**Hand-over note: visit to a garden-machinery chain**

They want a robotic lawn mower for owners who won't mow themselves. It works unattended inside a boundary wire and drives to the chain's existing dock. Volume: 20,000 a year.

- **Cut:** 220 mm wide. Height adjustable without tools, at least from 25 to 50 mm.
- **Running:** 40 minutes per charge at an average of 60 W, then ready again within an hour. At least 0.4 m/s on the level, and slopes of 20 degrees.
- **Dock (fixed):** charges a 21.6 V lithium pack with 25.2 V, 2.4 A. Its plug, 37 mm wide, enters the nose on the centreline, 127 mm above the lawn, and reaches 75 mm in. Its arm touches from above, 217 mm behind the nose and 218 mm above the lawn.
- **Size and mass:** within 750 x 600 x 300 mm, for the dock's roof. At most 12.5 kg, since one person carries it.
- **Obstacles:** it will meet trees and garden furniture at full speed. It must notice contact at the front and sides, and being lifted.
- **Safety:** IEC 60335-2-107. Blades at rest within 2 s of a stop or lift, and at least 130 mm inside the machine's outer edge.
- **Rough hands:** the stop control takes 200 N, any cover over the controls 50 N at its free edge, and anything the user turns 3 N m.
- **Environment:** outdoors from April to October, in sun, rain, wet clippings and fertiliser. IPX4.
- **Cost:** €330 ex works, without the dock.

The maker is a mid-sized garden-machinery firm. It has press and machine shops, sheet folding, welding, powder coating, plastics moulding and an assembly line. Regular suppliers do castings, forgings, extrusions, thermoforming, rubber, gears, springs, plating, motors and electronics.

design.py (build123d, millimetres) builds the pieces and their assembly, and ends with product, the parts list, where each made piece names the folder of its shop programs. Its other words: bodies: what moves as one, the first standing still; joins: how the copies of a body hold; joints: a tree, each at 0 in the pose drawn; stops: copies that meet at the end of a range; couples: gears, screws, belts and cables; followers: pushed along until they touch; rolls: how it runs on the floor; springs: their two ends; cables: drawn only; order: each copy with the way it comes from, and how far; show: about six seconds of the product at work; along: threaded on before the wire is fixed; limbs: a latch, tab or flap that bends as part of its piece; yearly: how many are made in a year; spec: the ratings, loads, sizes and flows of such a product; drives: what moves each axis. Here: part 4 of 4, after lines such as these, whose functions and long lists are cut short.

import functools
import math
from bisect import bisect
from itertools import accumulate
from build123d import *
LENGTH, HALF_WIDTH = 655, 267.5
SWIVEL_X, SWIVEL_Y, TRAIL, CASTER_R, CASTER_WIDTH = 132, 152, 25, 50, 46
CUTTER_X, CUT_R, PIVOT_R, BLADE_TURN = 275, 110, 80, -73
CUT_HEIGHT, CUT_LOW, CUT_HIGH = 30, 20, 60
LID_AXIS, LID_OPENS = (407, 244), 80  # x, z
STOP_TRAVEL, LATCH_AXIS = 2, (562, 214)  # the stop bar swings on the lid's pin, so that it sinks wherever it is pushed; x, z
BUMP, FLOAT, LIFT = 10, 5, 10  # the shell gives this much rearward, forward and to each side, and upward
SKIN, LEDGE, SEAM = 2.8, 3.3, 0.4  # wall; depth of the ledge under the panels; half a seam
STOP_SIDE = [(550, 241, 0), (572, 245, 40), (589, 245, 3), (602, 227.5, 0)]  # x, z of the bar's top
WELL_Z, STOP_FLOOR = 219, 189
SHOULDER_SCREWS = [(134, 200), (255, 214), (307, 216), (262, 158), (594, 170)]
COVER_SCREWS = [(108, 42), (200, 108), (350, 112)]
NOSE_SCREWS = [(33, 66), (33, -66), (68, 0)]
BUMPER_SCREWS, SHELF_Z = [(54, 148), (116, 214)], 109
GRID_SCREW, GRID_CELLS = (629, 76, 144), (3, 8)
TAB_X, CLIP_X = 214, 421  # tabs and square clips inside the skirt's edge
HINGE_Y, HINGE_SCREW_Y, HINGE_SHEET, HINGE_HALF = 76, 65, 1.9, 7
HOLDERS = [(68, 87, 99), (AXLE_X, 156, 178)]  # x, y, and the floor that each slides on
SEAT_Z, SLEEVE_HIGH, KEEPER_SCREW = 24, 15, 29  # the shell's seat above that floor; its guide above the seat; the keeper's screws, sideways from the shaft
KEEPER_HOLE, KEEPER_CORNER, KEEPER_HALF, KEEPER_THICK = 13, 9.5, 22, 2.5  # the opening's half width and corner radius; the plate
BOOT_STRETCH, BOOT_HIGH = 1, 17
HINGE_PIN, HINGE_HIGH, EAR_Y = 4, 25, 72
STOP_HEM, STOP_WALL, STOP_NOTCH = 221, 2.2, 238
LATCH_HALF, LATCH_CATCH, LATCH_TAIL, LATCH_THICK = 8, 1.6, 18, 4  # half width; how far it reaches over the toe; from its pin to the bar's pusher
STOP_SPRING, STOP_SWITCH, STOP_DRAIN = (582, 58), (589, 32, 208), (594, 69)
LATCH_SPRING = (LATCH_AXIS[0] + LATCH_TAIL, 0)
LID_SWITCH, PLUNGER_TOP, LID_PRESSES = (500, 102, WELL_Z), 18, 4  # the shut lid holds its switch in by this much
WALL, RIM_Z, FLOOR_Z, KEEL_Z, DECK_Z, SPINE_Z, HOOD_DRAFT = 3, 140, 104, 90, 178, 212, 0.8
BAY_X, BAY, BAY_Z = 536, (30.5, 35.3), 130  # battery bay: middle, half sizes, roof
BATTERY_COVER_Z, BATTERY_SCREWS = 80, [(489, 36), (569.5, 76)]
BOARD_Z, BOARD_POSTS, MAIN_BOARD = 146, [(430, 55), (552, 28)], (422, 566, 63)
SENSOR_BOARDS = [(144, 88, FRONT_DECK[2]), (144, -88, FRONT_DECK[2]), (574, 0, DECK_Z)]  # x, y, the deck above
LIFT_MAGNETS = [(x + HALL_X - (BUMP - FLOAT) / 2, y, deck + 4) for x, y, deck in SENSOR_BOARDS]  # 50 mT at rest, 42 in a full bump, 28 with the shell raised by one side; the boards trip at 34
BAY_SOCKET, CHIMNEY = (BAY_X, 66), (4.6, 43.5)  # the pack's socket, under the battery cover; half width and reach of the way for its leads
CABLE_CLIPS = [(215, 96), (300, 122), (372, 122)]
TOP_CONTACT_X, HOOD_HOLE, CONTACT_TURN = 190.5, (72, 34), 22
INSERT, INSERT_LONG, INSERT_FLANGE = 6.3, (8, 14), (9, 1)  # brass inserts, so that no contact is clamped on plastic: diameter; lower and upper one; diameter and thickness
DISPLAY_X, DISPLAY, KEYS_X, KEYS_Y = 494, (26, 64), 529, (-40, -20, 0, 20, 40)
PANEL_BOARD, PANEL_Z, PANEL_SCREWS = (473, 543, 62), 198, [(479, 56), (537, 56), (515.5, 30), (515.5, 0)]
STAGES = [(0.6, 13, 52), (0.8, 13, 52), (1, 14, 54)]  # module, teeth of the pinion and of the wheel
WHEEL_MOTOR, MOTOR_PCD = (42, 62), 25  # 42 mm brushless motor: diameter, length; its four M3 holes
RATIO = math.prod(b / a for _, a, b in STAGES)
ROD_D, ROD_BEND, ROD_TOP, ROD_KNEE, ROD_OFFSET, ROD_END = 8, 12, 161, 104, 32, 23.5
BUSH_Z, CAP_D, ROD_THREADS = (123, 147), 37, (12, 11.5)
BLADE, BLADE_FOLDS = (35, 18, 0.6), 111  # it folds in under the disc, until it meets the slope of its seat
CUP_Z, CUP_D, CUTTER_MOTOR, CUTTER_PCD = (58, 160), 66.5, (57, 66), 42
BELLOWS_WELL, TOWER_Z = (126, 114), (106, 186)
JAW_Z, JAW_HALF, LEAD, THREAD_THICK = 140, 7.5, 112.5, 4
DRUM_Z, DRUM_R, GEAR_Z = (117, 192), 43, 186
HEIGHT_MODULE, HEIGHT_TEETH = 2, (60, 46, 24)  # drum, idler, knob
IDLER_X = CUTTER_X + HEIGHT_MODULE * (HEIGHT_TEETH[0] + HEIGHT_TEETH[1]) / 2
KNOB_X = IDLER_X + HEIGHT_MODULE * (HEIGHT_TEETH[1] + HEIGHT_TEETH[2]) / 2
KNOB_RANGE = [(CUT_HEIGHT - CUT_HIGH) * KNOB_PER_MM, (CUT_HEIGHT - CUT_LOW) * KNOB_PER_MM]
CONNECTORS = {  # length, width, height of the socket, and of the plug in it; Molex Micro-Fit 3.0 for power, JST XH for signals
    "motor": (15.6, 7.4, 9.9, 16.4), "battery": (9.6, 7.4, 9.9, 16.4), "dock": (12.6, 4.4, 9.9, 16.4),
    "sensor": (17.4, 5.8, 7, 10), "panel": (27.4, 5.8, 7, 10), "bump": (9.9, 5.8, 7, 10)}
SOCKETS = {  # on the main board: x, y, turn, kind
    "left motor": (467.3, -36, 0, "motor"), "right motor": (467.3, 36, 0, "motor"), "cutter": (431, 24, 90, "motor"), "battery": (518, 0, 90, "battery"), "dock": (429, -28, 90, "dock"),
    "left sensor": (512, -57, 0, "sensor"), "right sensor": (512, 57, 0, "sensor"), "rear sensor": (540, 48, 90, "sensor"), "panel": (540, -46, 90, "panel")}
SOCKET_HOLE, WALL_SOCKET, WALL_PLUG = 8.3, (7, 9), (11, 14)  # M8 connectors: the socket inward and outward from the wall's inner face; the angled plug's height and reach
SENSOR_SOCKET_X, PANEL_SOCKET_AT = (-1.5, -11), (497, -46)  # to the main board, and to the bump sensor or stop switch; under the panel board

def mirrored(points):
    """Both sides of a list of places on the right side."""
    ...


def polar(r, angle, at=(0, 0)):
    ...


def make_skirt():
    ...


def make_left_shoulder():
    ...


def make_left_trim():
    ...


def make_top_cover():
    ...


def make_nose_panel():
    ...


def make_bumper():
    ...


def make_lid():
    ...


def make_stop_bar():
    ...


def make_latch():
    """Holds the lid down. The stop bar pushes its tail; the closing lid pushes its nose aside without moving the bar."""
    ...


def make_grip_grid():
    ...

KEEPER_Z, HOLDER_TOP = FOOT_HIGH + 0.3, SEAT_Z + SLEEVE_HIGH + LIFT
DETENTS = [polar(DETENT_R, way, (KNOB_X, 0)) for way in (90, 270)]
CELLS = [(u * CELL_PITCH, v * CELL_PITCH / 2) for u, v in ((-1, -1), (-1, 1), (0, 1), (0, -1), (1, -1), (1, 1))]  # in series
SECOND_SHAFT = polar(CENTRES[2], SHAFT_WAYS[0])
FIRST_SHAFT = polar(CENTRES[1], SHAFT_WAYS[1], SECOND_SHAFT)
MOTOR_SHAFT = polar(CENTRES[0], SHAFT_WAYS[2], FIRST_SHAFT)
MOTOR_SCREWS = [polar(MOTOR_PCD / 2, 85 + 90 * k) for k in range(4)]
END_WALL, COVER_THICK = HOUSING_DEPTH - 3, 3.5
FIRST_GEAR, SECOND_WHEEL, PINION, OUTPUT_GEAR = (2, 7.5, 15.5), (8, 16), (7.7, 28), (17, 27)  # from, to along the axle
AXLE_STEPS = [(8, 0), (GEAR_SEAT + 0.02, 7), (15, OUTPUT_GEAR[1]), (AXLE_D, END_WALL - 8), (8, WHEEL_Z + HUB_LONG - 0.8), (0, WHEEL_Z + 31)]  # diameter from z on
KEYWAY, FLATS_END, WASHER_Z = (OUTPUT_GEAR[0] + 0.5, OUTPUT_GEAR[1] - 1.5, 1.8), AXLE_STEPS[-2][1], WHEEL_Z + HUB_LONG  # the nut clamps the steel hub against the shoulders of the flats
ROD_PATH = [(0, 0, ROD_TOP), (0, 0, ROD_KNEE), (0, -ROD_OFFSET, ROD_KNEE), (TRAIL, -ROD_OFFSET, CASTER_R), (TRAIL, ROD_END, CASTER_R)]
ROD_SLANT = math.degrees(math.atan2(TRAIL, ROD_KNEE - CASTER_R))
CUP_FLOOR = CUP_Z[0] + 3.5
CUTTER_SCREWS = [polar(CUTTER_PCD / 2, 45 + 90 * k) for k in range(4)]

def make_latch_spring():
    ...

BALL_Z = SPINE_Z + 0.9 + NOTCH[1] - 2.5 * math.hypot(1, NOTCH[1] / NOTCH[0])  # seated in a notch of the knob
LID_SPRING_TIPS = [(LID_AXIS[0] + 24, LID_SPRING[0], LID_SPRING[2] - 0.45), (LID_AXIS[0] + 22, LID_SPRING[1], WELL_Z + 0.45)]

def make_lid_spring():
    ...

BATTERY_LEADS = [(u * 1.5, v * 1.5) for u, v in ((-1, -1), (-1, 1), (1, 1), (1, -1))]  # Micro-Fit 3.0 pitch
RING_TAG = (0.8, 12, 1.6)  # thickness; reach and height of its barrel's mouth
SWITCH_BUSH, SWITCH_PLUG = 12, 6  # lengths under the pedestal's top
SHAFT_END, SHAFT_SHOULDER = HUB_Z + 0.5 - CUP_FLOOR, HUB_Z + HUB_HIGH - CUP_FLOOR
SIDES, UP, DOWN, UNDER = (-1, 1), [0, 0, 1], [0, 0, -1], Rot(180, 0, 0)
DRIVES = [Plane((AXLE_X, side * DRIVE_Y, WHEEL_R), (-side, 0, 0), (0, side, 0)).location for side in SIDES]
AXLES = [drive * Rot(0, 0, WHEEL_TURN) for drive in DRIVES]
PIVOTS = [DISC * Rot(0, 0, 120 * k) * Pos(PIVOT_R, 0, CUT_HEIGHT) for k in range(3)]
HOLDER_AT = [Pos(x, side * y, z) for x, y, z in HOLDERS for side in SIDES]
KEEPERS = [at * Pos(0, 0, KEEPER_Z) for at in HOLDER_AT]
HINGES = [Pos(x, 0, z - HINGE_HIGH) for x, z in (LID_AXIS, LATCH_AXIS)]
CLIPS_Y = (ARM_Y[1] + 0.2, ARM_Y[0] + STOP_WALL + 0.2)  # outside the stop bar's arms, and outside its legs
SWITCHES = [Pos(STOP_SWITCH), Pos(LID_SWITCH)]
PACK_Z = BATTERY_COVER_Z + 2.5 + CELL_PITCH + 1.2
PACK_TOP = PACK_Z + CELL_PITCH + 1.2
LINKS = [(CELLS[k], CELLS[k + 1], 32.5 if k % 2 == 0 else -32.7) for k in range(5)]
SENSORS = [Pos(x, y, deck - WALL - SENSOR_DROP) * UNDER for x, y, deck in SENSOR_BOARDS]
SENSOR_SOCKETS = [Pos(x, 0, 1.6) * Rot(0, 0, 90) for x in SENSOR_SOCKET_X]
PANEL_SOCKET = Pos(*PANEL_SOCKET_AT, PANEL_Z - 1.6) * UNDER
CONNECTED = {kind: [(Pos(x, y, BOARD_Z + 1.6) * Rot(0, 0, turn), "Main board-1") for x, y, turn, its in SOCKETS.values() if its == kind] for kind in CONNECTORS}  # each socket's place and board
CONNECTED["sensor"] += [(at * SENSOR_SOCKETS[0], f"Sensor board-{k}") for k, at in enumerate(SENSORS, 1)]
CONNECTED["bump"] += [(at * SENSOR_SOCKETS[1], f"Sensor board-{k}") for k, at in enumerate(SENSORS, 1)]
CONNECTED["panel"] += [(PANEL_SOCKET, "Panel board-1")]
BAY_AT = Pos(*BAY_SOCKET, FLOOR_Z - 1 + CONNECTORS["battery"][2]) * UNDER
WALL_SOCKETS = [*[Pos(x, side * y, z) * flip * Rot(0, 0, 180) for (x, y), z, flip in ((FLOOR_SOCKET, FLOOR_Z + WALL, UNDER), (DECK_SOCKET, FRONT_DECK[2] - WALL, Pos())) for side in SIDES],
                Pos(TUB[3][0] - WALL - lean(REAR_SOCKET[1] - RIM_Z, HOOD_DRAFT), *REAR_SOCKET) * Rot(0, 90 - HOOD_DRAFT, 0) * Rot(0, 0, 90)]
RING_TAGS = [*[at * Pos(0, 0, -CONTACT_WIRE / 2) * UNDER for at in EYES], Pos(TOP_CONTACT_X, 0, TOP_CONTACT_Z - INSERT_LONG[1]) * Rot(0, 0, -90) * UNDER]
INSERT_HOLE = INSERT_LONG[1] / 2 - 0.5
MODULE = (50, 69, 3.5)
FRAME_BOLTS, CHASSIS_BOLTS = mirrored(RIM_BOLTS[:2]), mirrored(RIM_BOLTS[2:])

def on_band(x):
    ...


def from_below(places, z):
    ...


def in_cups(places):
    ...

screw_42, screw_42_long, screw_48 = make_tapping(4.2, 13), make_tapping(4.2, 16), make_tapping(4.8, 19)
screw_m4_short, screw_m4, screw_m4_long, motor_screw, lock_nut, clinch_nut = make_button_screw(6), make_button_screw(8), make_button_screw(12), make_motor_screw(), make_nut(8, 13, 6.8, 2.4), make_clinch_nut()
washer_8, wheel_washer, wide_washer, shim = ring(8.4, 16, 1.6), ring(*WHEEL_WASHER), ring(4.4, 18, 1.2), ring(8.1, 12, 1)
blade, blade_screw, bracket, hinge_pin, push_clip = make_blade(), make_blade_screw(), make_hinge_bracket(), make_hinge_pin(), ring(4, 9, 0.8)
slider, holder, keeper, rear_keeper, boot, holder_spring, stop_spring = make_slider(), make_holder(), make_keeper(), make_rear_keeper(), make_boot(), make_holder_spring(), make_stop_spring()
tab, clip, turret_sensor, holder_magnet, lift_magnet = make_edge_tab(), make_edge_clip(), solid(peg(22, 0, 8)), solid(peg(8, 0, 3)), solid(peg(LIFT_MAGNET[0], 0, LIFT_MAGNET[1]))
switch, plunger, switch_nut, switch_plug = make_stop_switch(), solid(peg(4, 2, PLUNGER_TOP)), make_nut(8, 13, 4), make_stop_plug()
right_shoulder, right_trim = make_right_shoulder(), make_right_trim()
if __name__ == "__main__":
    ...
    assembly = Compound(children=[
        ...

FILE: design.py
        *[at * Pos(0, 0, SEAT_Z + 3) * holder_spring for at in HOLDER_AT],  # Holder spring
        *[at * Pos(0, 0, HOLDER_TOP) * wide_washer for at in HOLDER_AT],  # Holder washer
        *[at * Pos(0, 0, HOLDER_TOP + 1.2) * screw_42 for at in HOLDER_AT],  # Holder screw

        Pos() * make_skirt(),  # Skirt-1
        Pos() * make_nose_panel(),  # Nose panel-1
        Pos() * make_bumper(),  # Bumper-1
        Pos() * make_top_cover(),  # Top cover-1
        Pos() * make_left_shoulder(),  # Left shoulder-1
        Pos() * right_shoulder,  # Right shoulder-1
        Pos() * make_left_trim(),  # Left trim-1
        Pos() * right_trim,  # Right trim-1
        Pos() * make_grip_grid(),  # Grip grid-1
        *[at * tab for at in on_band(TAB_X)],  # Edge tab
        *[at * clip for at in on_band(CLIP_X)],  # Edge clip
        *[Pos(p) * lift_magnet for p in LIFT_MAGNETS],  # Lift magnet
        *[at * screw_42 for at in in_cups(mirrored(SHOULDER_SCREWS))],  # Shoulder screw
        *[at * screw_42 for at in in_cups(mirrored(COVER_SCREWS))],  # Cover screw
        *[at * screw_42 for at in in_cups(NOSE_SCREWS)],  # Nose screw
        *[at * screw_42 for at in from_below(mirrored(BUMPER_SCREWS), SHELF_Z - 2.6)],  # Bumper screw
        *[at * screw_42 for at in from_below(mirrored([GRID_SCREW]), GRID_SCREW[2] - 2.5)],  # Grid screw
        *[at * bracket for at in HINGES],  # Hinge bracket
        *[at * Pos(0, side * HINGE_SCREW_Y, HINGE_SHEET) * clinch_nut for at in HINGES for side in SIDES],  # Hinge nut
        *[at * Pos(0, side * HINGE_SCREW_Y, -SKIN) * UNDER * screw_m4 for at in HINGES for side in SIDES],  # Hinge screw
        *[at * Pos(0, 0, HINGE_HIGH) * Rot(90, 0, 0) * hinge_pin for at in HINGES],  # Hinge pin
        *[at * Pos(0, side * y, HINGE_HIGH) * Rot(-90 * side, 0, 0) * push_clip for at, y in zip(HINGES, CLIPS_Y) for side in SIDES],  # Pin clip
        Pos() * make_lid(),  # Lid-1
        Pos() * make_lid_spring(),  # Lid spring-1
        Pos() * make_stop_bar(),  # Stop bar-1
        *[Pos(x, y, STOP_FLOOR) * stop_spring for x, y in mirrored([STOP_SPRING])],  # Stop spring
        HINGES[1] * Pos(0, 0, HINGE_HIGH) * Rot(90, 0, 0) * make_latch(),  # Latch-1
        Pos(*LATCH_SPRING, STOP_FLOOR) * make_latch_spring(),  # Latch spring-1
        SWITCHES[0] * switch,  # Stop switch-1
        SWITCHES[0] * plunger,  # Stop switch plunger-1
        SWITCHES[1] * switch,  # Lid switch-1
        SWITCHES[1] * Pos(0, 0, -LID_PRESSES) * plunger,  # Lid switch plunger-1
        *[at * Pos(0, 0, -SKIN) * UNDER * switch_nut for at in SWITCHES],  # Switch nut
        *[at * switch_plug for at in SWITCHES],  # Stop plug
    ])


# ================================================================ product
def copies(name, first, last=None):
    return [f"{name}-{k}" for k in range(first, (last or first) + 1)]


def each(k, *names):
    return [f"{name}-{k}" for name in names]


def put(what, way=None, travel=40, **how):
    step = {"put": [what] if isinstance(what, str) else what, **how}
    return {**step, "from": list(way), "travel": travel} if way else step


def group(name, *steps):
    return {"group": name, "steps": list(steps)}


def made(name, material, finish, **more):
    return {name: {"folder": name.lower().replace(" ", "_"), "material": material, "finish": finish, **more}}


def bought(what, *names, **more):
    return {name: {"bought": what, **more} for name in names}


def thread(male, d, pitch, start, end):
    return {"male": male, "d": d, "pitch": pitch, "from": list(start), "to": list(end)}


def hinge(name, on, moves, at, axis, **more):
    return {"name": name, "type": "hinge", "on": on, "moves": moves, "at": list(at), "axis": list(axis), **more}


def slide(name, on, moves, at, axis, reach, **more):
    return {"name": name, "type": "slide", "on": on, "moves": moves, "at": list(at), "axis": list(axis), "range": list(reach), **more}


GREY, CREAM, BLACK, STEEL = "#3d3f42 plastic", "#ebe5db plastic", "#1b1b1c plastic", "stainless steel"
WHITE = "#e8e6dc plastic"
STOP_UNIT, LID_UNIT = (f"sealed plunger switch IP67, M8 bush, normally {state}, switches at 2 of its 7 mm travel, 24 V 0.5 A" for state in ("closed", "open"))
pieces = {}

for piece in [
    made("Skirt", "ASA", GREY), made("Nose panel", "ASA", "#48494c plastic"), made("Bumper", "PP", "#505153 plastic"), made("Grip grid", "ASA", GREY),
    *[made(name, "ASA", CREAM) for name in ("Top cover", "Left shoulder", "Right shoulder", "Lid")],
    made("Left trim", "ASA", "#1f45b4 plastic"), made("Right trim", "ASA", "#1f45b4 plastic"), made("Stop bar", "ASA", "#d8302a plastic"),
    made("Edge tab", "ASA", GREY), made("Edge clip", "ASA", GREY), made("Hinge bracket", "steel DC01", "zinc steel"), *[made(name, "stainless steel 304", STEEL) for name in ("Bellows plate", "Bellows ring", "Hinge pin")],
    *[made(name, "PP-GF30", BLACK) for name in ("Lower chassis", "Upper chassis", "Front frame", "Battery cover", "Wheel")],
    *[made(name, "PA6-GF30", BLACK) for name in ("Gear housing", "Gear cover", "Motor cup", "Keeper", "Rear keeper")],
    *[made(name, "acetal (POM)", WHITE) for name in ("First gear", "Height drum", "Knob gear", "Shell holder", "Latch")],
    *[made(name, "PA6", "#cfc9b4 plastic") for name in ("Second gear", "Idler gear")], made("Slider", "HDPE", WHITE),  # it takes up no water
    made("Height knob", "acetal (POM)", GREY), made("Cell holder", "PC-ABS V0", BLACK), made("Display window", "PC", "clear"), made("Keypad", "silicone", "#8a8d92 plastic"),
    made("Second pinion", "alloy steel 42CrMo4", "steel"), made("Output gear", "steel C45", "steel"), made("Wheel hub", "stainless steel 303", STEEL),
    made("Axle", "stainless steel 303", STEEL, threads=[thread(True, 8, 1.25, (0, 0, AXLE_STEPS[-1][1]), (0, 0, FLATS_END + 2))]),
    made("Tyre", "TPE", "#202021 plastic"), made("Wheel cap", "PP", BLACK), made("Caster half", "PP", "#242425 plastic"), made("Caster cap", "PP", "#242425 plastic"),
    made("Caster rod", "stainless steel 304", STEEL, threads=[thread(True, 8, 1.25, ROD_PATH[0], (0, 0, ROD_TOP - ROD_THREADS[0])), thread(True, 8, 1.25, ROD_PATH[-1], (TRAIL, ROD_END - ROD_THREADS[1], CASTER_R))]),
    made("Drive gasket", "rubber EPDM", "black rubber"), made("Battery gasket", "foam", "black rubber"), made("Display gasket", "foam", "black rubber"), made("Bellows", "rubber EPDM", "black rubber"), made("Boot", "rubber EPDM", "black rubber"),
    made("Disc", "steel DC01", "zinc steel"), made("Disc hub", "aluminium A380", "aluminium"), made("Blade", "stainless steel 420", STEEL),
    made("Blade screw", "bolt steel 23MnB4", "zinc steel", threads=[thread(True, 4, 0.7, (0, 0, 6.8), (0, 0, 1.1))]),
    made("Lower contact", "phosphor bronze", "nickel"), made("Upper contact", "phosphor bronze", "nickel"),
    *[made(name, "FR4", "green") for name in ("Main board", "Panel board", "Sensor board")],
    *[made(name, "stainless steel 304", STEEL) for name in ("Holder spring", "Stop spring", "Latch spring", "Detent spring")],
    bought("TAPPING 2.9x9.5", "Sensor screw"), bought("TAPPING 3.5x9.5", "Board screw", "Panel screw"), bought("TAPPING 3.5x9.5", "Keeper screw", "Ring screw", finish=STEEL),
    bought("TAPPING 3.5x13", "Housing screw"),
    bought("TAPPING 4.2x13", "Gear screw", "Holder screw", "Shoulder screw", "Cover screw", "Nose screw", "Bumper screw", "Grid screw", finish=STEEL),
    bought("TAPPING 4.2x16", "Drive screw", "Battery screw", finish=STEEL), bought("TAPPING 4.8x19", "Rim screw", "Frame screw", finish=STEEL),
    bought("ISO7380 M4x6", "Terminal screw", finish=STEEL), bought("ISO7380 M4x8", "Hinge screw", "Contact screw", finish=STEEL), bought("ISO7380 M4x12", "Cutter screw", finish=STEEL), bought("ISO10642 M3x8", "Motor screw"), bought("ISO4017 M5x12", "Disc bolt"),
    bought("flanged, knurled brass insert M4 x 8, heat set", "Contact insert", material="brass C360", finish="nickel", threads=[thread(False, 4, 0.7, (0, 0, 0), (0, 0, INSERT_LONG[0]))]),
    bought("flanged, knurled brass insert 14 long, blind M4 in each end, heat set", "Terminal insert", material="brass C360", finish="nickel",
           threads=[thread(False, 4, 0.7, (0, 0, z), (0, 0, z + way * INSERT_HOLE)) for z, way in ((0, 1), (INSERT_LONG[1], -1))]),
    bought("ISO7040 M8", "Wheel nut", "Stem nut", "Caster nut"), bought("CLINCH M4", "Hinge nut"), bought("STANDOFF M4x6", "Blade nut"), bought("ISO4035 M8", "Switch nut"),
    bought("thick washer DIN 6340 8.4 x 23 x 4", "Wheel washer", material=STEEL, finish=STEEL), bought("spacer sleeve 10.1 x 12.4 x 9.9", "Gear spacer", material="steel C45", finish="steel"),
    bought("tinned crimp ring terminal M4", "Ring terminal", material="copper", finish="nickel"),
    bought("ISO7089 M8", "Stem washer"), bought("NYLON M10", "Knob washer"), bought("wide washer 5.3 x 30 x 2", "Disc washer", material=STEEL, finish=STEEL),
    bought("wide washer 4.4 x 18 x 1.2", "Idler washer", "Holder washer", material=STEEL, finish=STEEL), bought("shim ring 8 x 12 x 1", "Caster shim", material=STEEL, finish=STEEL),
    bought("spacer sleeve 8 x 11 x 10", "Caster spacer", material=STEEL, finish=STEEL), bought("spring pin ISO 8752 2.5 x 12", "Stem pin", "Caster pin", material=STEEL, finish=STEEL),
    bought("push-on retaining clip for a 4 mm shaft", "Pin clip", material=STEEL, finish=STEEL), bought("parallel key DIN 6885 3 x 3 x 8", "Key", material="steel C45", finish="steel"),
    bought("ISO2338 3x28", "Gear pin"), bought("BALL 5", "Detent ball"), bought("ORING 10x2", "Knob seal"), bought("ORING 4x1.5", "Screw seal"), bought("ORING 12x1.5", "Vent seal"), bought("ORING 8x1", "Socket seal"),
    bought("BEARING 608-2RS", "Cover bearing inner ring", "Cover bearing outer ring", "Caster bearing inner ring", "Caster bearing outer ring", material="bearing steel 100Cr6", finish="steel"),
    bought("BEARING 6001-2RS", "Axle bearing inner ring", "Axle bearing outer ring", material="bearing steel 100Cr6", finish="steel"),
    bought("flanged plain bush 8 x 12 x 8, bore 8.2 before it is pressed in", "Swivel bush", material="acetal (POM)", finish=WHITE), bought("flanged bush 5 x 8 x 7, oil-filled sintered bronze", "Pinion bush", material="phosphor bronze", finish="bronze"),
    bought("lip seal 12 x 22 x 7", "Axle seal", material="rubber NBR", finish="black rubber"), bought("lip seal 12 x 19 x 5", "Cutter seal", material="rubber NBR", finish="black rubber"),
    bought("foam sealing cord 4 mm", "Seal cord", material="foam", finish="black rubber"), bought("self-adhesive foam pad 24 x 64 x 3.5", "Battery pad", material="foam", finish="black rubber"),
    bought("M8 snap-in panel socket IP67, 3 way, 4 A, fitted from behind, with its lead", "Wall socket", material="PA6", finish=BLACK, threads=[thread(True, 8, 1, (0, 0, WALL_SOCKET[1]), (0, 0, 1))]),
    bought("panel nut M8 x 1, 11 across flats", "Socket nut", material="brass C360", finish="nickel", threads=[thread(False, 8, 1, (0, 0, 0), (0, 0, 3))]),
    bought("M8 snap-in angled plug IP67, 3 way, 4 A, with its lead", "Wall plug", material="PA6", finish=BLACK),
    bought("Molex Micro-Fit 3.0 2 x 2, 8 A, snap-in panel housing", "Bay socket", material="PA6", finish=BLACK), bought("Molex Micro-Fit 3.0 2 x 2, 8 A, crimp plug", "Pack plug", material="PA6", finish=BLACK),
    bought("snap-in membrane vent 12 mm", "Vent", material="PA6", finish=BLACK),
    bought("MAGNET 8x3", "Holder magnet"), bought("MAGNET 30x3", "Lift magnet"),  # south pole down
    *[bought(unit, name, finish=BLACK, grams=7, threads=[thread(True, 8, 1.25, (0, 0, 0), (0, 0, -SWITCH_BUSH))]) for unit, name in ((STOP_UNIT, "Stop switch"), (LID_UNIT, "Lid switch"))],
    bought(STOP_UNIT, "Stop switch plunger", finish=STEEL, grams=1.5), bought(LID_UNIT, "Lid switch plunger", finish=STEEL, grams=1.5),
    bought("sealed plug, 2 way, for a switch of the stop loop", "Stop plug", material="PA6", finish=BLACK),
    bought("torsion spring, 1.3 wire, 12 coils, wound up 100 degrees as fitted", "Lid spring", material="stainless spring steel 301", finish=STEEL, flexible=True),
    bought("lithium-ion cell 18650, 3.6 V 2.5 Ah, in its steel can", "Cell", material="steel DC01", finish="#3f7d58 plastic", grams=45), bought("nickel-plated steel battery tab 26.5 x 7 x 0.2", "Cell link", material="steel DC01", finish="nickel"),
    bought("nickel-plated steel battery tab 12 x 7 x 0.2", "Cell tab", material="steel DC01", finish="nickel"),
    bought("potted 6S lithium protection module with thermistor and balancer, 21.6 V 15 A", "Protection module", finish="green", grams=22),
    *[bought(f"{what} {half}", f"{kind} {word}", material="PA6", finish=BLACK if "Molex" in what else WHITE) for word, half in (("socket", "upright header"), ("plug", "crimp plug")) for kind, what in (
        ("Motor", "Molex Micro-Fit 3.0 2 x 4, 8 A,"), ("Battery", "Molex Micro-Fit 3.0 2 x 2, 8 A,"), ("Dock", "Molex Micro-Fit 3.0 1 x 3, 8 A,"), ("Sensor", "JST XH 6 way,"), ("Panel", "JST XH 10 way,"), ("Bump", "JST XH 3 way,"))],
    bought("graphic LCD module 128 x 64, 3.3 V 0.1 W", "Display", finish="#5f6b5c plastic", grams=22), bought("potted two-axis Hall sensor 3.3 V, one signal wire, in a barbed push-in housing 22 mm", "Bump sensor", finish=BLACK, grams=6),
    bought("brushless motor 42 mm, 24 V 25 W 3100 rpm, Hall sensors, pinion shaft", "Wheel motor stator", finish="aluminium", grams=340, threads=[thread(False, 3, 0.5, (*p, 0), (*p, -6)) for p in MOTOR_SCREWS]),
    bought("brushless motor 42 mm, 24 V 25 W 3100 rpm, Hall sensors, pinion shaft", "Wheel motor rotor", finish="steel", grams=110),
    bought("brushless motor 57 mm, 24 V 56 W 2200 rpm, Hall sensors, stepped shaft", "Cutter motor stator", finish="aluminium", grams=560, threads=[thread(False, 4, 0.7, (*p, 0), (*p, 8)) for p in CUTTER_SCREWS]),
    bought("brushless motor 57 mm, 24 V 56 W 2200 rpm, Hall sensors, stepped shaft", "Cutter motor rotor", finish="steel", grams=190, threads=[thread(False, 5, 0.8, (0, 0, SHAFT_END), (0, 0, SHAFT_END + 12))]),
]:
    pieces.update(piece)

bodies, joins, joints, couples, drives, order = {"chassis": ["Lower chassis-1"]}, [], [], [], [], []
for k, (side, hand, drive) in enumerate(zip(SIDES, ("left", "right"), DRIVES), 1):
    out, inward, a, b = (0, side, 0), (0, -side, 0), 2 * k - 1, 2 * k
    at = lambda p: tuple((drive * Pos(*p)).position)
    bodies[f"{hand} wheel"] = each(k, "Axle", "Key", "Output gear", "Cover bearing inner ring", "Axle bearing inner ring", "Gear spacer", "Wheel hub", "Wheel", "Tyre", "Wheel washer", "Wheel nut", "Wheel cap")
    bodies[f"{hand} second gear"], bodies[f"{hand} first gear"], bodies[f"{hand} rotor"] = each(k, "Second pinion", "Second gear"), each(k, "First gear"), each(k, "Wheel motor rotor")
    bodies[f"{hand} caster"] = [*each(k, "Caster rod", "Stem pin", "Stem nut", "Caster pin", "Caster spacer", "Caster nut"), *[c for name in ("Stem washer", "Caster shim", "Caster bearing inner ring") for c in copies(name, a, b)]]
    bodies[f"{hand} caster wheel"] = [c for name in ("Caster half", "Caster cap", "Caster bearing outer ring") for c in copies(name, a, b)]
    joints += [
        hinge(f"{hand} wheel", "chassis", f"{hand} wheel", at((0, 0, END_WALL)), (0, -1, 0)),
        hinge(f"{hand} second gear", "chassis", f"{hand} second gear", at((*SECOND_SHAFT, PINION[0])), (0, -1, 0)),
        hinge(f"{hand} first gear", "chassis", f"{hand} first gear", at((*FIRST_SHAFT, FIRST_GEAR[1])), (0, -1, 0)),
        hinge(f"{hand} rotor", "chassis", f"{hand} rotor", at((*MOTOR_SHAFT, -COVER_THICK)), (0, -1, 0)),
        hinge(f"{hand} swivel", "chassis", f"{hand} caster", (SWIVEL_X, side * SWIVEL_Y, BUSH_Z[0]), UP),
        hinge(f"{hand} caster roll", f"{hand} caster", f"{hand} caster wheel", (SWIVEL_X + TRAIL, side * SWIVEL_Y, CASTER_R), (0, -1, 0)),
    ]
    for (_, small, large), follower, driver, pair in zip(STAGES, ("rotor", "first gear", "second gear"), ("first gear", "second gear", "wheel"), (("Wheel motor rotor", "First gear"), ("First gear", "Second gear"), ("Second pinion", "Output gear"))):
        couples.insert(0, {"follows": f"{hand} {follower}", "drive": f"{hand} {driver}", "ratio": -large / small, "between": each(k, *pair)})
    # 25 W at 3100 rpm is 0.077 N m; the three stages pass 80% of it
    drives.append({"joint": f"{hand} wheel", "by": each(k, "Wheel motor stator", "Wheel motor rotor"), "rated": round(0.077 * RATIO * 0.8, 1), "peak": 5, "speed": round(3100 * 6 / RATIO)})
    joins += [[*each(k, *pair), "press"] for pair in (
        ("Axle seal", "Gear housing"), ("Axle bearing outer ring", "Gear housing"), ("Cover bearing outer ring", "Gear cover"),
        ("Output gear", "Axle"), ("Axle bearing inner ring", "Axle"), ("Cover bearing inner ring", "Axle"), ("Tyre", "Wheel"), ("Stem pin", "Caster rod"), ("Caster pin", "Caster rod"))]
    joins += [[f"Pinion bush-{a}", f"Gear cover-{k}", "press"], [f"Pinion bush-{b}", f"Gear housing-{k}", "press"], [*each(k, "Wheel", "Wheel hub"), "overmould"]]
    joins += [[*each(k, "Second gear", "Second pinion"), "overmould"], [*each(k, "Wheel cap", "Wheel washer"), "snap"], [f"Caster half-{a}", f"Caster half-{b}", "weld"]]
    joins += [[*each(n, name, "Caster half"), how] for n in (a, b) for name, how in (("Caster bearing outer ring", "press"), ("Caster cap", "snap"))]
    joins += [[f"Swivel bush-{n}", "Front frame-1", "press"] for n in (a, b)]
    keyway = tuple((AXLES[k - 1] * Pos(0, 1, 0)).position - AXLES[k - 1].position)
    slant = (-math.sin(math.radians(ROD_SLANT)), 0, math.cos(math.radians(ROD_SLANT)))
    order += [
        group(f"{hand} axle", put(f"Axle-{k}"), put(each(k, "Axle bearing inner ring", "Axle bearing outer ring"), out, 60), put(f"Key-{k}", keyway, 15)),  # the bearing is pressed on by its inner ring
        group(f"{hand} second shaft", put(f"Second pinion-{k}"), put(f"Second gear-{k}", inward, 20)),
        group(f"{hand} motor", put(f"Gear cover-{k}"), put(f"Pinion bush-{a}", out, 15), put(each(k, "Cover bearing inner ring", "Cover bearing outer ring"), out, 15), put(each(k, "Wheel motor stator", "Wheel motor rotor"), inward, 20), put(copies("Motor screw", 3 * k - 2, 3 * k), out, 20)),
        group(f"{hand} drive", put(f"Gear housing-{k}"), put(f"Axle seal-{k}", inward, 50), put([f"Gear pin-{k}", f"Pinion bush-{b}"], inward, 40),
              put(f"@{hand} axle", inward, 90), put(f"Output gear-{k}", inward), put(f"Gear spacer-{k}", inward),  # the bearing goes in by its outer ring, and the gear with the axle's end on the anvil
              put(f"@{hand} second shaft", inward), put(f"First gear-{k}", inward, 20), put(f"@{hand} motor", inward, 15), put(copies("Housing screw", 4 * k - 3, 4 * k), inward, 20), put(f"Drive gasket-{k}", out, 45)),  # the gears go in greased
        group(f"{hand} caster wheel", put(f"Caster half-{a}"), put(f"Caster half-{b}", (0, 1, 0), 10), put(each(a, "Caster bearing inner ring", "Caster bearing outer ring"), (0, -1, 0), 25), put(f"Caster spacer-{k}", (0, 1, 0), 30), put(each(b, "Caster bearing inner ring", "Caster bearing outer ring"), (0, 1, 0), 25)),
        group(f"{hand} caster", put(f"Caster rod-{k}"), put(f"Caster cap-{a}", (0, 1, 0), 50), put(f"Caster pin-{k}", slant, 14), put(f"Caster shim-{a}", (0, 1, 0)), put(f"@{hand} caster wheel", (0, 1, 0), 50),
              put(f"Caster shim-{b}", (0, 1, 0), 15), put(f"Caster nut-{k}", (0, 1, 0), 15), put(f"Caster cap-{b}", (0, 1, 0), 10), put(f"Stem pin-{k}", (0, 1, 0), 14), put(f"Stem washer-{a}", UP, 45)),
        group(f"{hand} tyre", put(f"Wheel hub-{k}"), put(f"Wheel-{k}", inward, 40), put(f"Tyre-{k}", out)),
    ]

bodies.update({
    "cutter": ["Motor cup-1", "Cutter seal-1", "Cutter motor stator-1", "Bellows plate-1", *copies("Cutter screw", 1, 4), *copies("Screw seal", 1, 4)],
    "disc": ["Cutter motor rotor-1", "Disc hub-1", "Disc-1", "Disc washer-1", "Disc bolt-1", *copies("Blade nut", 1, 3), *copies("Blade screw", 1, 3)],
    **{f"blade {k}": [f"Blade-{k}"] for k in (1, 2, 3)},
    "knob": ["Height knob-1", "Knob gear-1", "Gear screw-2"], "idler": ["Idler gear-1"], "drum": ["Height drum-1"], **{f"detent {k}": [f"Detent ball-{k}"] for k in (1, 2)},
    "sliders": copies("Slider", 1, 4),
    "holders": [*copies("Holder magnet", 1, 2), *[c for name in ("Shell holder", "Holder washer", "Holder screw") for c in copies(name, 1, 4)]],
    "shell": [*each(1, "Skirt", "Nose panel", "Bumper", "Top cover", "Left shoulder", "Right shoulder", "Left trim", "Right trim", "Grip grid", "Lid spring", "Latch spring", "Stop switch", "Lid switch"), *copies("Lift magnet", 1, 3), *copies("Shoulder screw", 1, 10), *copies("Cover screw", 1, 6), *copies("Nose screw", 1, 3),
              *[c for name in ("Edge tab", "Edge clip", "Grid screw", "Hinge bracket", "Hinge pin", "Stop spring", "Switch nut", "Stop plug") for c in copies(name, 1, 2)], *[c for name in ("Bumper screw", "Hinge nut", "Hinge screw", "Pin clip", "Holder spring") for c in copies(name, 1, 4)]],
    "lid": ["Lid-1"], "stop bar": ["Stop bar-1"], "latch": ["Latch-1"], "plunger": ["Stop switch plunger-1"], "lid plunger": ["Lid switch plunger-1"],
})
first_holder, KEEPER_COPIES = HOLDER_AT[0].position, [*copies("Keeper", 1, 2), *copies("Rear keeper", 1, 2)]
joints += [
    hinge("knob", "chassis", "knob", (KNOB_X, 0, SPINE_Z), UP, range=KNOB_RANGE, holds_by=["Detent ball-1", "Height knob-1"]),  # two balls hold 0.34 N m; cutter and bellows push back with 0.11
    hinge("idler", "chassis", "idler", (IDLER_X, 0, GEAR_Z), UP),
    hinge("drum", "chassis", "drum", (CUTTER_X, 0, GEAR_Z), UP),
    slide("cutting height", "chassis", "cutter", (CUTTER_X, 0, JAW_Z), UP, (CUT_LOW - CUT_HEIGHT, CUT_HIGH - CUT_HEIGHT)),
    *[slide(f"detent {k}", "chassis", f"detent {k}", (*p, BALL_Z), UP, (-1.4, 0.2)) for k, p in enumerate(DETENTS, 1)],
    hinge("disc", "cutter", "disc", (CUTTER_X, 0, CUP_FLOOR), UP),
    *[hinge(f"blade {k}", "disc", f"blade {k}", at.position, UP, range=[-BLADE_FOLDS, BLADE_FOLDS]) for k, at in enumerate(PIVOTS, 1)],
    slide("bump", "chassis", "sliders", first_holder, (1, 0, 0), (-FLOAT, BUMP)),
    slide("side bump", "sliders", "holders", first_holder, (0, 1, 0), (-FLOAT, FLOAT)),
    slide("lift", "holders", "shell", first_holder + Vector(0, 0, SEAT_Z), UP, (0, LIFT)),
    hinge("stop", "shell", "stop bar", (LID_AXIS[0], 0, LID_AXIS[1]), (0, 1, 0), range=[0, STOP_TRAVEL]),
    slide("stop switch", "shell", "plunger", STOP_SWITCH, UP, (-7, 0.3)),  # the bar pushes it 6.4; it opens after 1.7, before the latch lets the lid go
    hinge("latch", "shell", "latch", (LATCH_AXIS[0], 0, LATCH_AXIS[1]), (0, 1, 0), range=[-1, 24]),
    slide("lid switch", "shell", "lid plunger", LID_SWITCH, UP, (-1, LID_PRESSES)),  # open from 1.3 degrees of the lid on
    hinge("lid", "shell", "lid", (LID_AXIS[0], 0, LID_AXIS[1]), (0, -1, 0), range=[0, LID_OPENS], after={"stop": STOP_TRAVEL}),
]
couples += [
    {"follows": "idler", "drive": "knob", "ratio": -HEIGHT_TEETH[2] / HEIGHT_TEETH[1], "between": ["Idler gear-1", "Knob gear-1"]},
    {"follows": "drum", "drive": "idler", "ratio": -HEIGHT_TEETH[1] / HEIGHT_TEETH[0], "between": ["Height drum-1", "Idler gear-1"]},
    {"follows": "cutting height", "drive": "drum", "ratio": -LEAD / 360, "between": ["Motor cup-1", "Height drum-1"], "starts": 2},
]
drives.append({"joint": "disc", "by": ["Cutter motor stator-1", "Cutter motor rotor-1"], "rated": 0.24, "peak": 0.35, "speed": 2200 * 6})
joins += [
    *[[*each(k, "Wall plug", "Wall socket"), "press"] for k in range(1, 6)], ["Bay socket-1", "Lower chassis-1", "snap"], ["Pack plug-1", "Bay socket-1", "press"], ["Vent-1", "Upper chassis-1", "snap"],
    *[[insert, "Front frame-1", "press"] for insert in copies("Contact insert", 1, 2)], ["Terminal insert-1", "Upper chassis-1", "press"],
    ["Bellows-1", "Lower chassis-1", "press"], ["Cutter seal-1", "Motor cup-1", "press"], *[[f"Blade nut-{k}", "Disc-1", "press"] for k in (1, 2, 3)],
    *[[f"Cell link-{k}", f"Cell-{n}", "weld"] for k in range(1, 6) for n in (k, k + 1)], ["Cell tab-1", "Cell-1", "weld"], ["Cell tab-2", "Cell-6", "weld"], *[["Protection module-1", holder, "glue"] for holder in copies("Cell holder", 1, 2)], ["Battery pad-1", "Protection module-1", "glue"],
    ["Display-1", "Panel board-1", "solder"],
    *[[f"Boot-{k}", keeper, "press"] for k, keeper in enumerate(KEEPER_COPIES, 1)], *[[f"Hinge nut-{k}", f"Hinge bracket-{(k + 1) // 2}", "press"] for k in (1, 2, 3, 4)], *[[f"Pin clip-{k}", f"Hinge pin-{(k + 1) // 2}", "clamp"] for k in (1, 2, 3, 4)],
    *[join for k in (1, 2) for join in ([f"Holder magnet-{k}", f"Shell holder-{k}", "press"], [f"Bump sensor-{k}", "Front frame-1", "press"], [f"Edge tab-{k}", "Skirt-1", "glue"], [f"Edge clip-{k}", "Skirt-1", "glue"])],
    ["Left trim-1", "Skirt-1", "glue"], ["Right trim-1", "Skirt-1", "glue"], *[[magnet, "Skirt-1", "glue"] for magnet in copies("Lift magnet", 1, 3)], ["Stop plug-1", "Stop switch-1", "press"], ["Stop plug-2", "Lid switch-1", "press"],
]


sockets_on, plugs_on = {}, {}
for kind, places in CONNECTED.items():
    for k, (_, on) in enumerate(places, 1):
        socket, plug = each(k, f"{kind.title()} socket", f"{kind.title()} plug")
        sockets_on.setdefault(on, []).append(socket)
        joins.append([socket, on, "solder"])
        plugs_on.setdefault(on, []).append(plug)
        joins.append([plug, socket, "press"])


def bracket_steps(k):
    return put(f"Hinge bracket-{k}"), put(copies("Hinge nut", 2 * k - 1, 2 * k), UP, 10)


def pin_steps(k):
    return put(f"Hinge pin-{k}", RIGHT, 200), put(f"Pin clip-{2 * k - 1}", LEFT, 15), put(f"Pin clip-{2 * k}", RIGHT, 15)


LEFT, RIGHT = (0, -1, 0), (0, 1, 0)
order += [
    group("cutter", put("Motor cup-1"), put(["Cutter seal-1", *copies("Screw seal", 1, 4)], UP, 110), put(["Cutter motor stator-1", "Cutter motor rotor-1"], UP, 120), put("Height drum-1", UP, 50, lead=LEAD, at=[CUTTER_X, 0, JAW_Z])),
    group("disc", put("Disc-1"), put(copies("Blade nut", 1, 3), DOWN, 15), put(copies("Blade", 1, 3), DOWN, 10), put(copies("Blade screw", 1, 3), DOWN, 15)),
    group("main board", put("Main board-1"), put(sockets_on["Main board-1"], UP, 10)),
    group("panel", put("Panel board-1"), put("Display-1", UP, 10), put(sockets_on["Panel board-1"], DOWN, 10), put(plugs_on["Panel board-1"], DOWN, 10)),
    *[group(f"sensor {k}", put(on), put(sockets_on[on], DOWN, 10), put(plugs_on[on], DOWN, 10)) for k, on in enumerate(copies("Sensor board", 1, 3), 1)],
    *[group(f"socket {k}", put(f"Wall socket-{k}"), put(f"Socket seal-{k}", tuple(Plane(at).z_dir), 12)) for k, at in enumerate(WALL_SOCKETS, 1)],
    group("upper chassis", put("Upper chassis-1"), put("Display gasket-1", DOWN, 80), put("Display window-1", DOWN, 80), put(["Vent seal-1", *copies("Detent spring", 1, 2), "Knob seal-1", "Terminal insert-1"], UP, 25),
          put("@socket 3", DOWN, 30), put("@socket 4", DOWN, 30), put("@socket 5", (-1, 0, 0), 20), put(copies("Socket nut", 3, 4), UP, 15), put("Socket nut-5", (1, 0, 0), 15),
          put(["Vent-1", *copies("Detent ball", 1, 2), "Knob washer-1", "Upper contact-1"], UP, 25), put(["Height knob-1", "Terminal screw-1"], UP), put("Ring terminal-3", DOWN, 80),
          put(["Idler gear-1", "Keypad-1", "Terminal screw-2"], DOWN, 80), *[put(f"@sensor {k}", DOWN, 60) for k in (1, 2, 3)], put("@panel", DOWN, 90),
          put(["Knob gear-1", "Idler washer-1", *copies("Sensor screw", 1, 6)], DOWN, 80), put([*copies("Gear screw", 1, 2), *copies("Panel screw", 1, len(mirrored(PANEL_SCREWS)))], DOWN, 80)),
    group("front frame", put("Front frame-1"), put(["Swivel bush-1", "Swivel bush-3", *copies("Bump sensor", 1, 2), *copies("Contact insert", 1, 2)], DOWN), put(copies("Lower contact", 1, 2), DOWN), put(copies("Ring terminal", 1, 2), DOWN), put(copies("Contact screw", 1, 2), DOWN), put(["Swivel bush-2", "Swivel bush-4"], UP, 15)),
    group("battery", put("Cell holder-1"), put(copies("Cell", 1, 6), LEFT, 15), put("Cell holder-2", LEFT, 15), put(["Cell link-1", "Cell link-3", "Cell link-5"], LEFT, 10), put(["Cell link-2", "Cell link-4", *copies("Cell tab", 1, 2)], RIGHT, 10), put("Protection module-1", UP, 10), put("Battery pad-1", UP, 10)),
    *[group(f"holder {k}", put(f"Shell holder-{k}"), put(f"Holder magnet-{k}", DOWN, 10)) for k in (1, 2)],
    *[group(f"keeper {k}", put(keeper), put(f"Boot-{k}", UP, 25)) for k, keeper in enumerate(KEEPER_COPIES, 1)],
    group("latch bracket", *bracket_steps(2)),
    group("hatch", *bracket_steps(1), put("Stop bar-1", UP, 40), put("Lid-1", UP, 40), put("Lid spring-1", (1, 0, -0.3), 60), *pin_steps(1),
          put("Latch-1", path=[[3, 0, 0], [0, 0, -45]]), put("@latch bracket", DOWN, 40), *pin_steps(2)),
    group("shell", put("Skirt-1"), *[put(each(1, name, f"{name} plunger"), UP, 60) for name in ("Stop switch", "Lid switch")], put([*copies("Switch nut", 1, 2), *copies("Lift magnet", 1, 3)], DOWN, 170), put(copies("Stop plug", 1, 2), DOWN, 170),
          put([*copies("Edge tab", 1, 2), *copies("Edge clip", 1, 2), "Grip grid-1"], DOWN, 90), put(copies("Grid screw", 1, 2), DOWN, 100),
          put("Bumper-1", (-1, 0, 0), 180), put(copies("Bumper screw", 1, 4), DOWN, 80), put(["Left trim-1", "Right trim-1", "Latch spring-1", *copies("Stop spring", 1, 2)], UP, 90), put("Top cover-1", UP, 90), put(copies("Cover screw", 1, 6), DOWN, 200),
          put("@hatch", UP, 90), put(copies("Hinge screw", 1, 4), DOWN, 180)),
    put("Lower chassis-1"), put("@socket 1", UP, 90), put("@socket 2", UP, 90), put("Bay socket-1", UP, 90), put(copies("Socket nut", 1, 2), DOWN, 40), put("@cutter", UP, 150),
    put("Bellows-1", DOWN, 80), put("Bellows ring-1", DOWN, 80), put(copies("Ring screw", 1, 6), DOWN, 60), put("Bellows plate-1", DOWN, 30), put(copies("Cutter screw", 1, 4), DOWN, 20),
    *[put(f"@{hand} drive", path=[[0, -side * 28, 0], [0, 0, 7], [0, -side * 16, 0], [0, 0, 130]]) for side, hand in zip(SIDES, ("left", "right"))],
    put(copies("Drive screw", 1, 4), LEFT, 50), put(copies("Drive screw", 5, 8), RIGHT, 50),
    put("@main board", UP, 60), put(copies("Board screw", 1, 4), UP, 60), put(plugs_on["Main board-1"], UP, 50), put("Seal cord-1", UP, 70), put("@upper chassis", UP, 70), put(copies("Rim screw", 1, len(CHASSIS_BOLTS)), DOWN, 120),
    put("@front frame", DOWN, 130), put(copies("Frame screw", 1, 4), DOWN, 160), put(copies("Wall plug", 1, 2), DOWN, 40), put(copies("Wall plug", 3, 4), UP, 20),
    put("@left caster", DOWN, 70), put("@right caster", DOWN, 70), put(["Stem washer-2", "Stem washer-4"], UP, 20), put(copies("Stem nut", 1, 2), UP, 20),
    put("@battery", DOWN, 100), put("Pack plug-1", DOWN, 40), put("Battery gasket-1", DOWN, 70), put("Battery cover-1", DOWN, 60), put(copies("Battery screw", 1, 4), DOWN, 80),
    put("Disc hub-1", DOWN, 20), put("@disc", DOWN, 30), put("Disc washer-1", DOWN, 20), put("Disc bolt-1", DOWN, 35),
    *[put(what, (0, side, 0), 40) for k, (side, hand) in enumerate(zip(SIDES, ("left", "right")), 1) for what in (f"@{hand} tyre", f"Wheel washer-{k}", f"Wheel nut-{k}", f"Wheel cap-{k}")],
    put(copies("Slider", 1, 4), UP, 140), put("@holder 1", UP, 140), put("@holder 2", UP, 140), put(copies("Shell holder", 3, 4), UP, 70), *[put(f"@keeper {k}", UP, 140) for k in (1, 2, 3, 4)], put(copies("Keeper screw", 1, 8), UP, 140),
    put("@shell", UP, 200), put("Wall plug-5", path=[[12, 0, 0], [0, 0, -120]]), put(copies("Holder spring", 1, 4), UP, 150), put(copies("Holder washer", 1, 4), UP, 130), put(copies("Holder screw", 1, 4), UP, 140),
    put(["Left shoulder-1", "Right shoulder-1", "Nose panel-1"], UP, 150), put([*copies("Shoulder screw", 1, 10), *copies("Nose screw", 1, 3)], DOWN, 240),
]


def cable(d, finish, *corners, moving=0, body="cutter"):
    """A cable bent round its corners at a little over three diameters; the first of them may ride on another body than the chassis."""
    ps = [Vector(p) for p in corners]
    through = [(0, ps[0], ps[1] - ps[0])]
    for k, (a, p, b) in enumerate(zip(ps, ps[1:], ps[2:]), 1):
        u, v = (p - a).normalized(), (b - p).normalized()
        back = 3.15 * d * math.tan(math.radians(u.get_angle(v)) / 2)
        through += [(k, p - u * back, u), (k, p + v * back, v)]
    through.append((len(ps), ps[-1], ps[-1] - ps[-2]))
    return {"d": d, "finish": finish, "through": [[body if k < moving else "chassis", list(p), list(way.normalized())] for k, p, way in through]}


def into(socket, rise, aside=0):
    """The last two corners of a cable that comes down into a plug of the main board."""
    x, y, _, kind = SOCKETS[socket]
    top = BOARD_Z + 1.6 + CONNECTORS[kind][3]
    return (x, y + aside, top + rise), (x, y + aside, top)


def clipped(side, aside, z):
    """The way through the clips along one wall."""
    (x0, y0), (x1, y1), (x2, y2) = CABLE_CLIPS
    return [(x, side * (y + aside), z) for x, y in ((x0 - 14, y0), (x0 + 14, y0), (x1 - 14, y1), (x2 + 14, y2))]


def out_of(at, kind, *drops):
    """The start of a cable that hangs from a plug under a board."""
    return [tuple((at * Pos(0, 0, CONNECTORS[kind][3] + drop)).position) for drop in (0, *drops)]


def from_tag(k):
    """The mouth of a ring terminal's barrel."""
    return tuple((RING_TAGS[k] * Pos(RING_TAG[1], 0, RING_TAG[2])).position)


def from_wall(k, *drops):
    """The start of the lead on a wall socket's inner end."""
    return [tuple((WALL_SOCKETS[k] * Pos(0, 0, -WALL_SOCKET[0] - drop)).position) for drop in (0, *drops)]


def into_wall(k, ahead):
    """The last two corners of a lead that ends in a wall plug."""
    return [tuple((WALL_SOCKETS[k] * Pos(WALL_PLUG[1] + by, 0, WALL_SOCKET[1] + WALL_PLUG[0] - 5)).position) for by in (ahead, 0)]


def from_switch(switch, aside=0):
    """The start of a lead that hangs from a switch of the stop loop, and runs on over the deck."""
    x, y, z = switch
    return (x + aside, y, z - SWITCH_BUSH - SWITCH_PLUG), (x + aside, y, DECK_Z + 4)


def pack_lead(k, u, v):
    """From the protection module down the bay's chimney, and up into the pack's plug."""
    (x, y), start, out, low = BAY_SOCKET, BAY_X + 2.2 * (k - 1.5), CHIMNEY[1] - 2.3, BATTERY_COVER_Z + 8 - v
    return cable(1.8, RED_LEAD if u < 0 else BLACK_LEAD, (start, MODULE[1] / 2, PACK_TOP + MODULE[2] / 2), (start, out, PACK_TOP + MODULE[2] / 2), (start, out, low), (x + u, y + v, low), (x + u, y + v, out_of(BAY_AT, "battery")[0][2]))


def to_module(d, finish, x, z, side, along):
    """A lead from a tab of the pack up to the protection module."""
    return cable(d, finish, (BAY_X + x, side * (32.7 + d / 2), PACK_Z + z), (BAY_X + along, side * (32.7 + d / 2), PACK_TOP))


# Rails: battery 21.6 V (25.2 V full), by the pack's plug under the battery cover, 10 A fuse F1 and the main switch Q1, which the on key shuts, the controller holds and the off key opens.
# Behind it 5 V 1 A from the step-down converter; 3.3 V 0.3 A, and 12 V 0.1 A for the bridges' gates, from the regulators. A coin cell keeps the clock.
# Dock: 40 V adapter, 25.2 V 2.4 A from the dock's charger; plus by the upper contact, minus by the two lower ones, through F2 and a blocking diode.
# Wheel motors, 1.5 A rated and limited to 1.9 A each: bridges U4 and U5, by relays K1 and K2; three phases and three Hall sensors (the encoder) in each 4.5 cable.
# Cutter motor, 3.3 A rated and 4.9 A peak: bridge U6, by relay K3 and the coiled 4.5 cable.
# Brakes: a relay that drops takes its motor off the bridge and shorts its phases. That needs no supply, and stops the disc in 1.6 s.
# Stop loop: the bar's switch and the lid's in series, by the rear wall socket and the rear sensor board. It carries the current of all three relay coils.
# The pressed bar also lets the lid spring open, so the loop stays open until the lid is shut by hand; the controller then waits for a key.
# Lift: a magnet on the shell over a linear Hall sensor on each sensor board. The board's comparator drops the cutter's relay in hardware; the wheels can still back away.
# Boundary wire: a pickup coil and amplifier on each sensor board. Bump sensors: by the floor sockets and the front sensor boards. All by the 3.5 cables to the controller.
# Display, keys and buzzer: by the panel cable.
# Each lead between the halves of the chassis has a loop, or lifts out of its open clips, so that the upper half stands 100 higher while they are plugged.
BLACK_LEAD, RED_LEAD, GREY_LEAD = "black rubber", "#b3261e plastic", "#85878a plastic"
coil = [(*polar(20, 45 * k, (CUTTER_X, 0)), CUP_FLOOR + CUTTER_MOTOR[1] + 24 + 2 * k) for k in range(-4, 5)]

cables = [
    *[pack_lead(k, u, v) for k, (u, v) in enumerate(BATTERY_LEADS)],
    *[cable(1.8, RED_LEAD if u < 0 else BLACK_LEAD, *[(BAY_SOCKET[0] + u, BAY_SOCKET[1] + v, z) for z in (BAY_AT.position.Z, into("battery", 8 + v)[0][2])], *[(x + u, y, z) for x, y, z in into("battery", 8 + v, -v)]) for u, v in BATTERY_LEADS],
    to_module(1.6, BLACK_LEAD, *CELLS[0], 1, -23), to_module(1.6, RED_LEAD, *CELLS[-1], 1, 20),
    *[to_module(1, GREY_LEAD, *cell, math.copysign(1, -z), cell[0]) for cell, _, z in LINKS],  # for the balancer
    cable(2.5, BLACK_LEAD, *from_switch(LID_SWITCH), (568, 95, DECK_Z + 4), *from_switch(STOP_SWITCH, -1.5)[::-1], moving=9, body="shell"),
    cable(2.5, BLACK_LEAD, *from_switch(STOP_SWITCH, 1.5), (601, 54, 180), (602, 122, 180), (597, 142, 172), *into_wall(4, 21), moving=2, body="shell"),
    cable(2.5, BLACK_LEAD, *from_wall(4, 14), (554, 82, BOARD_Z + 3.3), (SENSOR_BOARDS[2][0] + SENSOR_SOCKET_X[1], 66, BOARD_Z + 3.3), *out_of(SENSORS[2] * SENSOR_SOCKETS[1], "bump", 8.1)[::-1]),
    cable(4.5, BLACK_LEAD, (CUTTER_X - 14, 15, CUP_FLOOR + CUTTER_MOTOR[1]), (CUTTER_X - 14, 15, CUP_FLOOR + CUTTER_MOTOR[1] + 17), *coil[1:], (*polar(20, 225, (CUTTER_X, 0)), 196), (*polar(14, 45, (CUTTER_X, 0)), 201), (*polar(72, 45, (CUTTER_X, 0)), 201), (IDLER_X - 7, 58, 200), (405, 52, 181), *into("cutter", 17), moving=10),
    cable(2.5, RED_LEAD, from_tag(2), (TOP_CONTACT_X, -24, from_tag(2)[2]), (225, -58, 202), (IDLER_X - 7, -58, 200), (385, -58, 130), (385, -10, 130), (405, -10, 180), *into("dock", 16, 3)),
    cable(3.5, GREY_LEAD, *out_of(SENSORS[2] * SENSOR_SOCKETS[0], "sensor", 15), (577, 35, 135), (566, 75, 122), (560, 125, 122), (525, 125, 150), (545, 90, 170), (549, 68, 170), *into("rear sensor", 12.4)),
    cable(3.5, GREY_LEAD, *out_of(PANEL_SOCKET, "panel", 21), (500, -128, 156), (546, -128, 156), *into("panel", 14)),
]
for k, (side, hand) in enumerate(zip(SIDES, ("left", "right"))):
    x, y, z = (DRIVES[k] * Pos(*MOTOR_SHAFT, -COVER_THICK - WHEEL_MOTOR[1] + 6.5)).position
    turret_x, turret_y, floor = HOLDERS[0]
    cables += [
        cable(4.5, BLACK_LEAD, (x, y, z + WHEEL_MOTOR[0] / 2), (x, y, 155), (x, side * 58, 182), *into(f"{hand} motor", 18)),
        cable(2.5, BLACK_LEAD, from_tag(k), (HOOD_HOLE[0], side * HOOD_HOLE[1], from_tag(k)[2]), (HOOD_HOLE[0], side * HOOD_HOLE[1], 154), *into_wall(2 + k, 22)),
        cable(2.5, BLACK_LEAD, *from_wall(2 + k, 24), (150, -47 + 3 * side, 119.5), *clipped(-1, -1.4 * side, 119.5), (398, -95 + 3 * side, 150), (413, -50 + 3 * side, 178), *into("dock", 14, 1.5 * (side - 1))),
        cable(2.5, BLACK_LEAD, (turret_x, side * turret_y, floor - 10.6), (turret_x, side * turret_y, floor - 19), (92, side * 70, 80), *into_wall(k, 16)),
        cable(2.5, BLACK_LEAD, *from_wall(k, 12), (190, side * 66, 132), (190, side * 36, 140), (133, side * 48, 130), *out_of(SENSORS[1 - k] * SENSOR_SOCKETS[1], "bump", 9.2)[::-1]),
        cable(3.5, GREY_LEAD, *out_of(SENSORS[1 - k] * SENSOR_SOCKETS[0], "sensor", 12.2), *clipped(side, 0, 123.2), (410, side * 115, 160), (490, side * 95, 168), *into(f"{hand} sensor", 14)),
    ]

product = {
    "name": "Robotic lawn mower",
    "yearly": 20000,
    "pieces": pieces,
    "bodies": bodies,
    "joins": joins,
    "joints": joints,
    "stops": [
        *[{"joint": "knob", "at": at, "between": ["Height knob-1", "Upper chassis-1"]} for at in KNOB_RANGE],
        *[{"joint": f"blade {k}", "at": at, "between": [f"Blade-{k}", "Disc-1"]} for k in (1, 2, 3) for at in (-BLADE_FOLDS, BLADE_FOLDS)],
        *[{"joint": "bump", "at": at, "between": ["Slider-1", "Front frame-1"]} for at in (-FLOAT, BUMP)],
        *[{"joint": "side bump", "at": at, "between": ["Shell holder-1", "Slider-1"]} for at in (-FLOAT, FLOAT)],
        {"joint": "lift", "at": 0, "between": ["Skirt-1", "Shell holder-1"]}, {"joint": "lift", "at": LIFT, "between": ["Skirt-1", "Holder washer-1"]},
        {"joint": "stop", "at": 0, "between": ["Stop bar-1", "Hinge pin-2"]}, {"joint": "stop", "at": STOP_TRAVEL, "between": ["Stop bar-1", "Skirt-1"]},
        {"joint": "lid", "at": 0, "between": ["Lid-1", "Skirt-1"]}, {"joint": "lid", "at": LID_OPENS, "between": ["Lid-1", "Skirt-1"]},
    ],
    "couples": couples,
    "limbs": [{"name": f"key {k}", "of": "Keypad-1", "box": [[-6.5, y - 6.5, 4], [6.5, y + 6.5, 18]], "at": [KEYS_X - 7, y, SPINE_Z - WALL], "axis": [0, 1, 0], "range": [0, 11]} for k, y in enumerate(KEYS_Y, 1)],
    "followers": [*[{"joint": f"detent {k}", "between": [f"Detent ball-{k}", "Height knob-1"], "toward": 1} for k in (1, 2)], {"joint": "stop switch", "between": ["Stop switch plunger-1", "Stop bar-1"], "toward": 1},
                  {"joint": "latch", "between": ["Latch-1", "Stop bar-1"], "toward": -1}, {"joint": "lid switch", "between": ["Lid switch plunger-1", "Lid-1"], "toward": 1}],
    "springs": [
        {"copy": "Bellows-1", "from": ["chassis", [CUTTER_X, 0, BELLOWS_WELL[1]]], "to": ["cutter", [CUTTER_X, 0, CUP_Z[0]]]},
        *[{"copy": f"Boot-{k}", "from": ["chassis", list(at.position + Vector(0, 0, KEEPER_THICK))], "to": ["holders", list(at.position + Vector(0, 0, KEEPER_THICK + BOOT_HIGH))]} for k, at in enumerate(KEEPERS, 1)],  # the boots centre the shell by shear, not along their axis
        *[{"copy": f"Holder spring-{k}", "from": ["shell", list(at.position + Vector(0, 0, SEAT_Z + 3))], "to": ["holders", list(at.position + Vector(0, 0, HOLDER_TOP))]} for k, at in enumerate(HOLDER_AT, 1)],
        *[{"copy": f"Stop spring-{k}", "from": ["shell", [x, y, STOP_FLOOR]], "to": ["stop bar", [x, y, STOP_SIDE[1][1] - STOP_WALL]]} for k, (x, y) in enumerate(mirrored([STOP_SPRING]), 1)],
        *[{"copy": f"Detent spring-{k}", "from": ["chassis", [*p, SPINE_Z - 15]], "to": [f"detent {k}", [*p, BALL_Z - 1.7]]} for k, p in enumerate(DETENTS, 1)],
        {"copy": "Latch spring-1", "from": ["shell", [*LATCH_SPRING, STOP_FLOOR]], "to": ["latch", [*LATCH_SPRING, LATCH_AXIS[1] - LATCH_THICK / 2]]},
        {"copy": "Lid spring-1", "from": ["shell", list(LID_SPRING_TIPS[1])], "to": ["lid", list(LID_SPRING_TIPS[0])]},
    ],
    "rolls": {"along": [-1, 0, 0], "wheels": [["left wheel", "Tyre-1"], ["right wheel", "Tyre-2"], ["left caster roll", "Caster half-1", "Caster half-2"], ["right caster roll", "Caster half-3", "Caster half-4"]]},
    "drives": drives,
    "cables": cables,
    "order": order,
    "show": [
        {"move": {"roll": 450, "disc": -2160}, "seconds": 2, "steady": True},
        {"move": {"bump": BUMP}, "seconds": 0.3},
        {"move": {"bump": 0, "left swivel": 180, "right swivel": 180, "roll": 250, "disc": -3240}, "seconds": 1.2},
        {"move": {"stop": STOP_TRAVEL}, "seconds": 0.3},
        {"move": {"lid": LID_OPENS}, "seconds": 0.8},
        {"move": {"stop": 0, "knob": KNOB_RANGE[0]}, "seconds": 1.4},
    ],
    "spec": {"size": [LENGTH, 2 * HALF_WIDTH, 270], "grams": 11300, "volts": 21.6, "watts": 60, "ip": 4, "run_hours": 0.67,
             "loads": [{"joint": "left wheel", "newton_metres": 5}, {"joint": "knob", "newton_metres": 3}, {"joint": "lid", "newtons": 50}, {"joint": "stop", "newtons": 200}]},
}
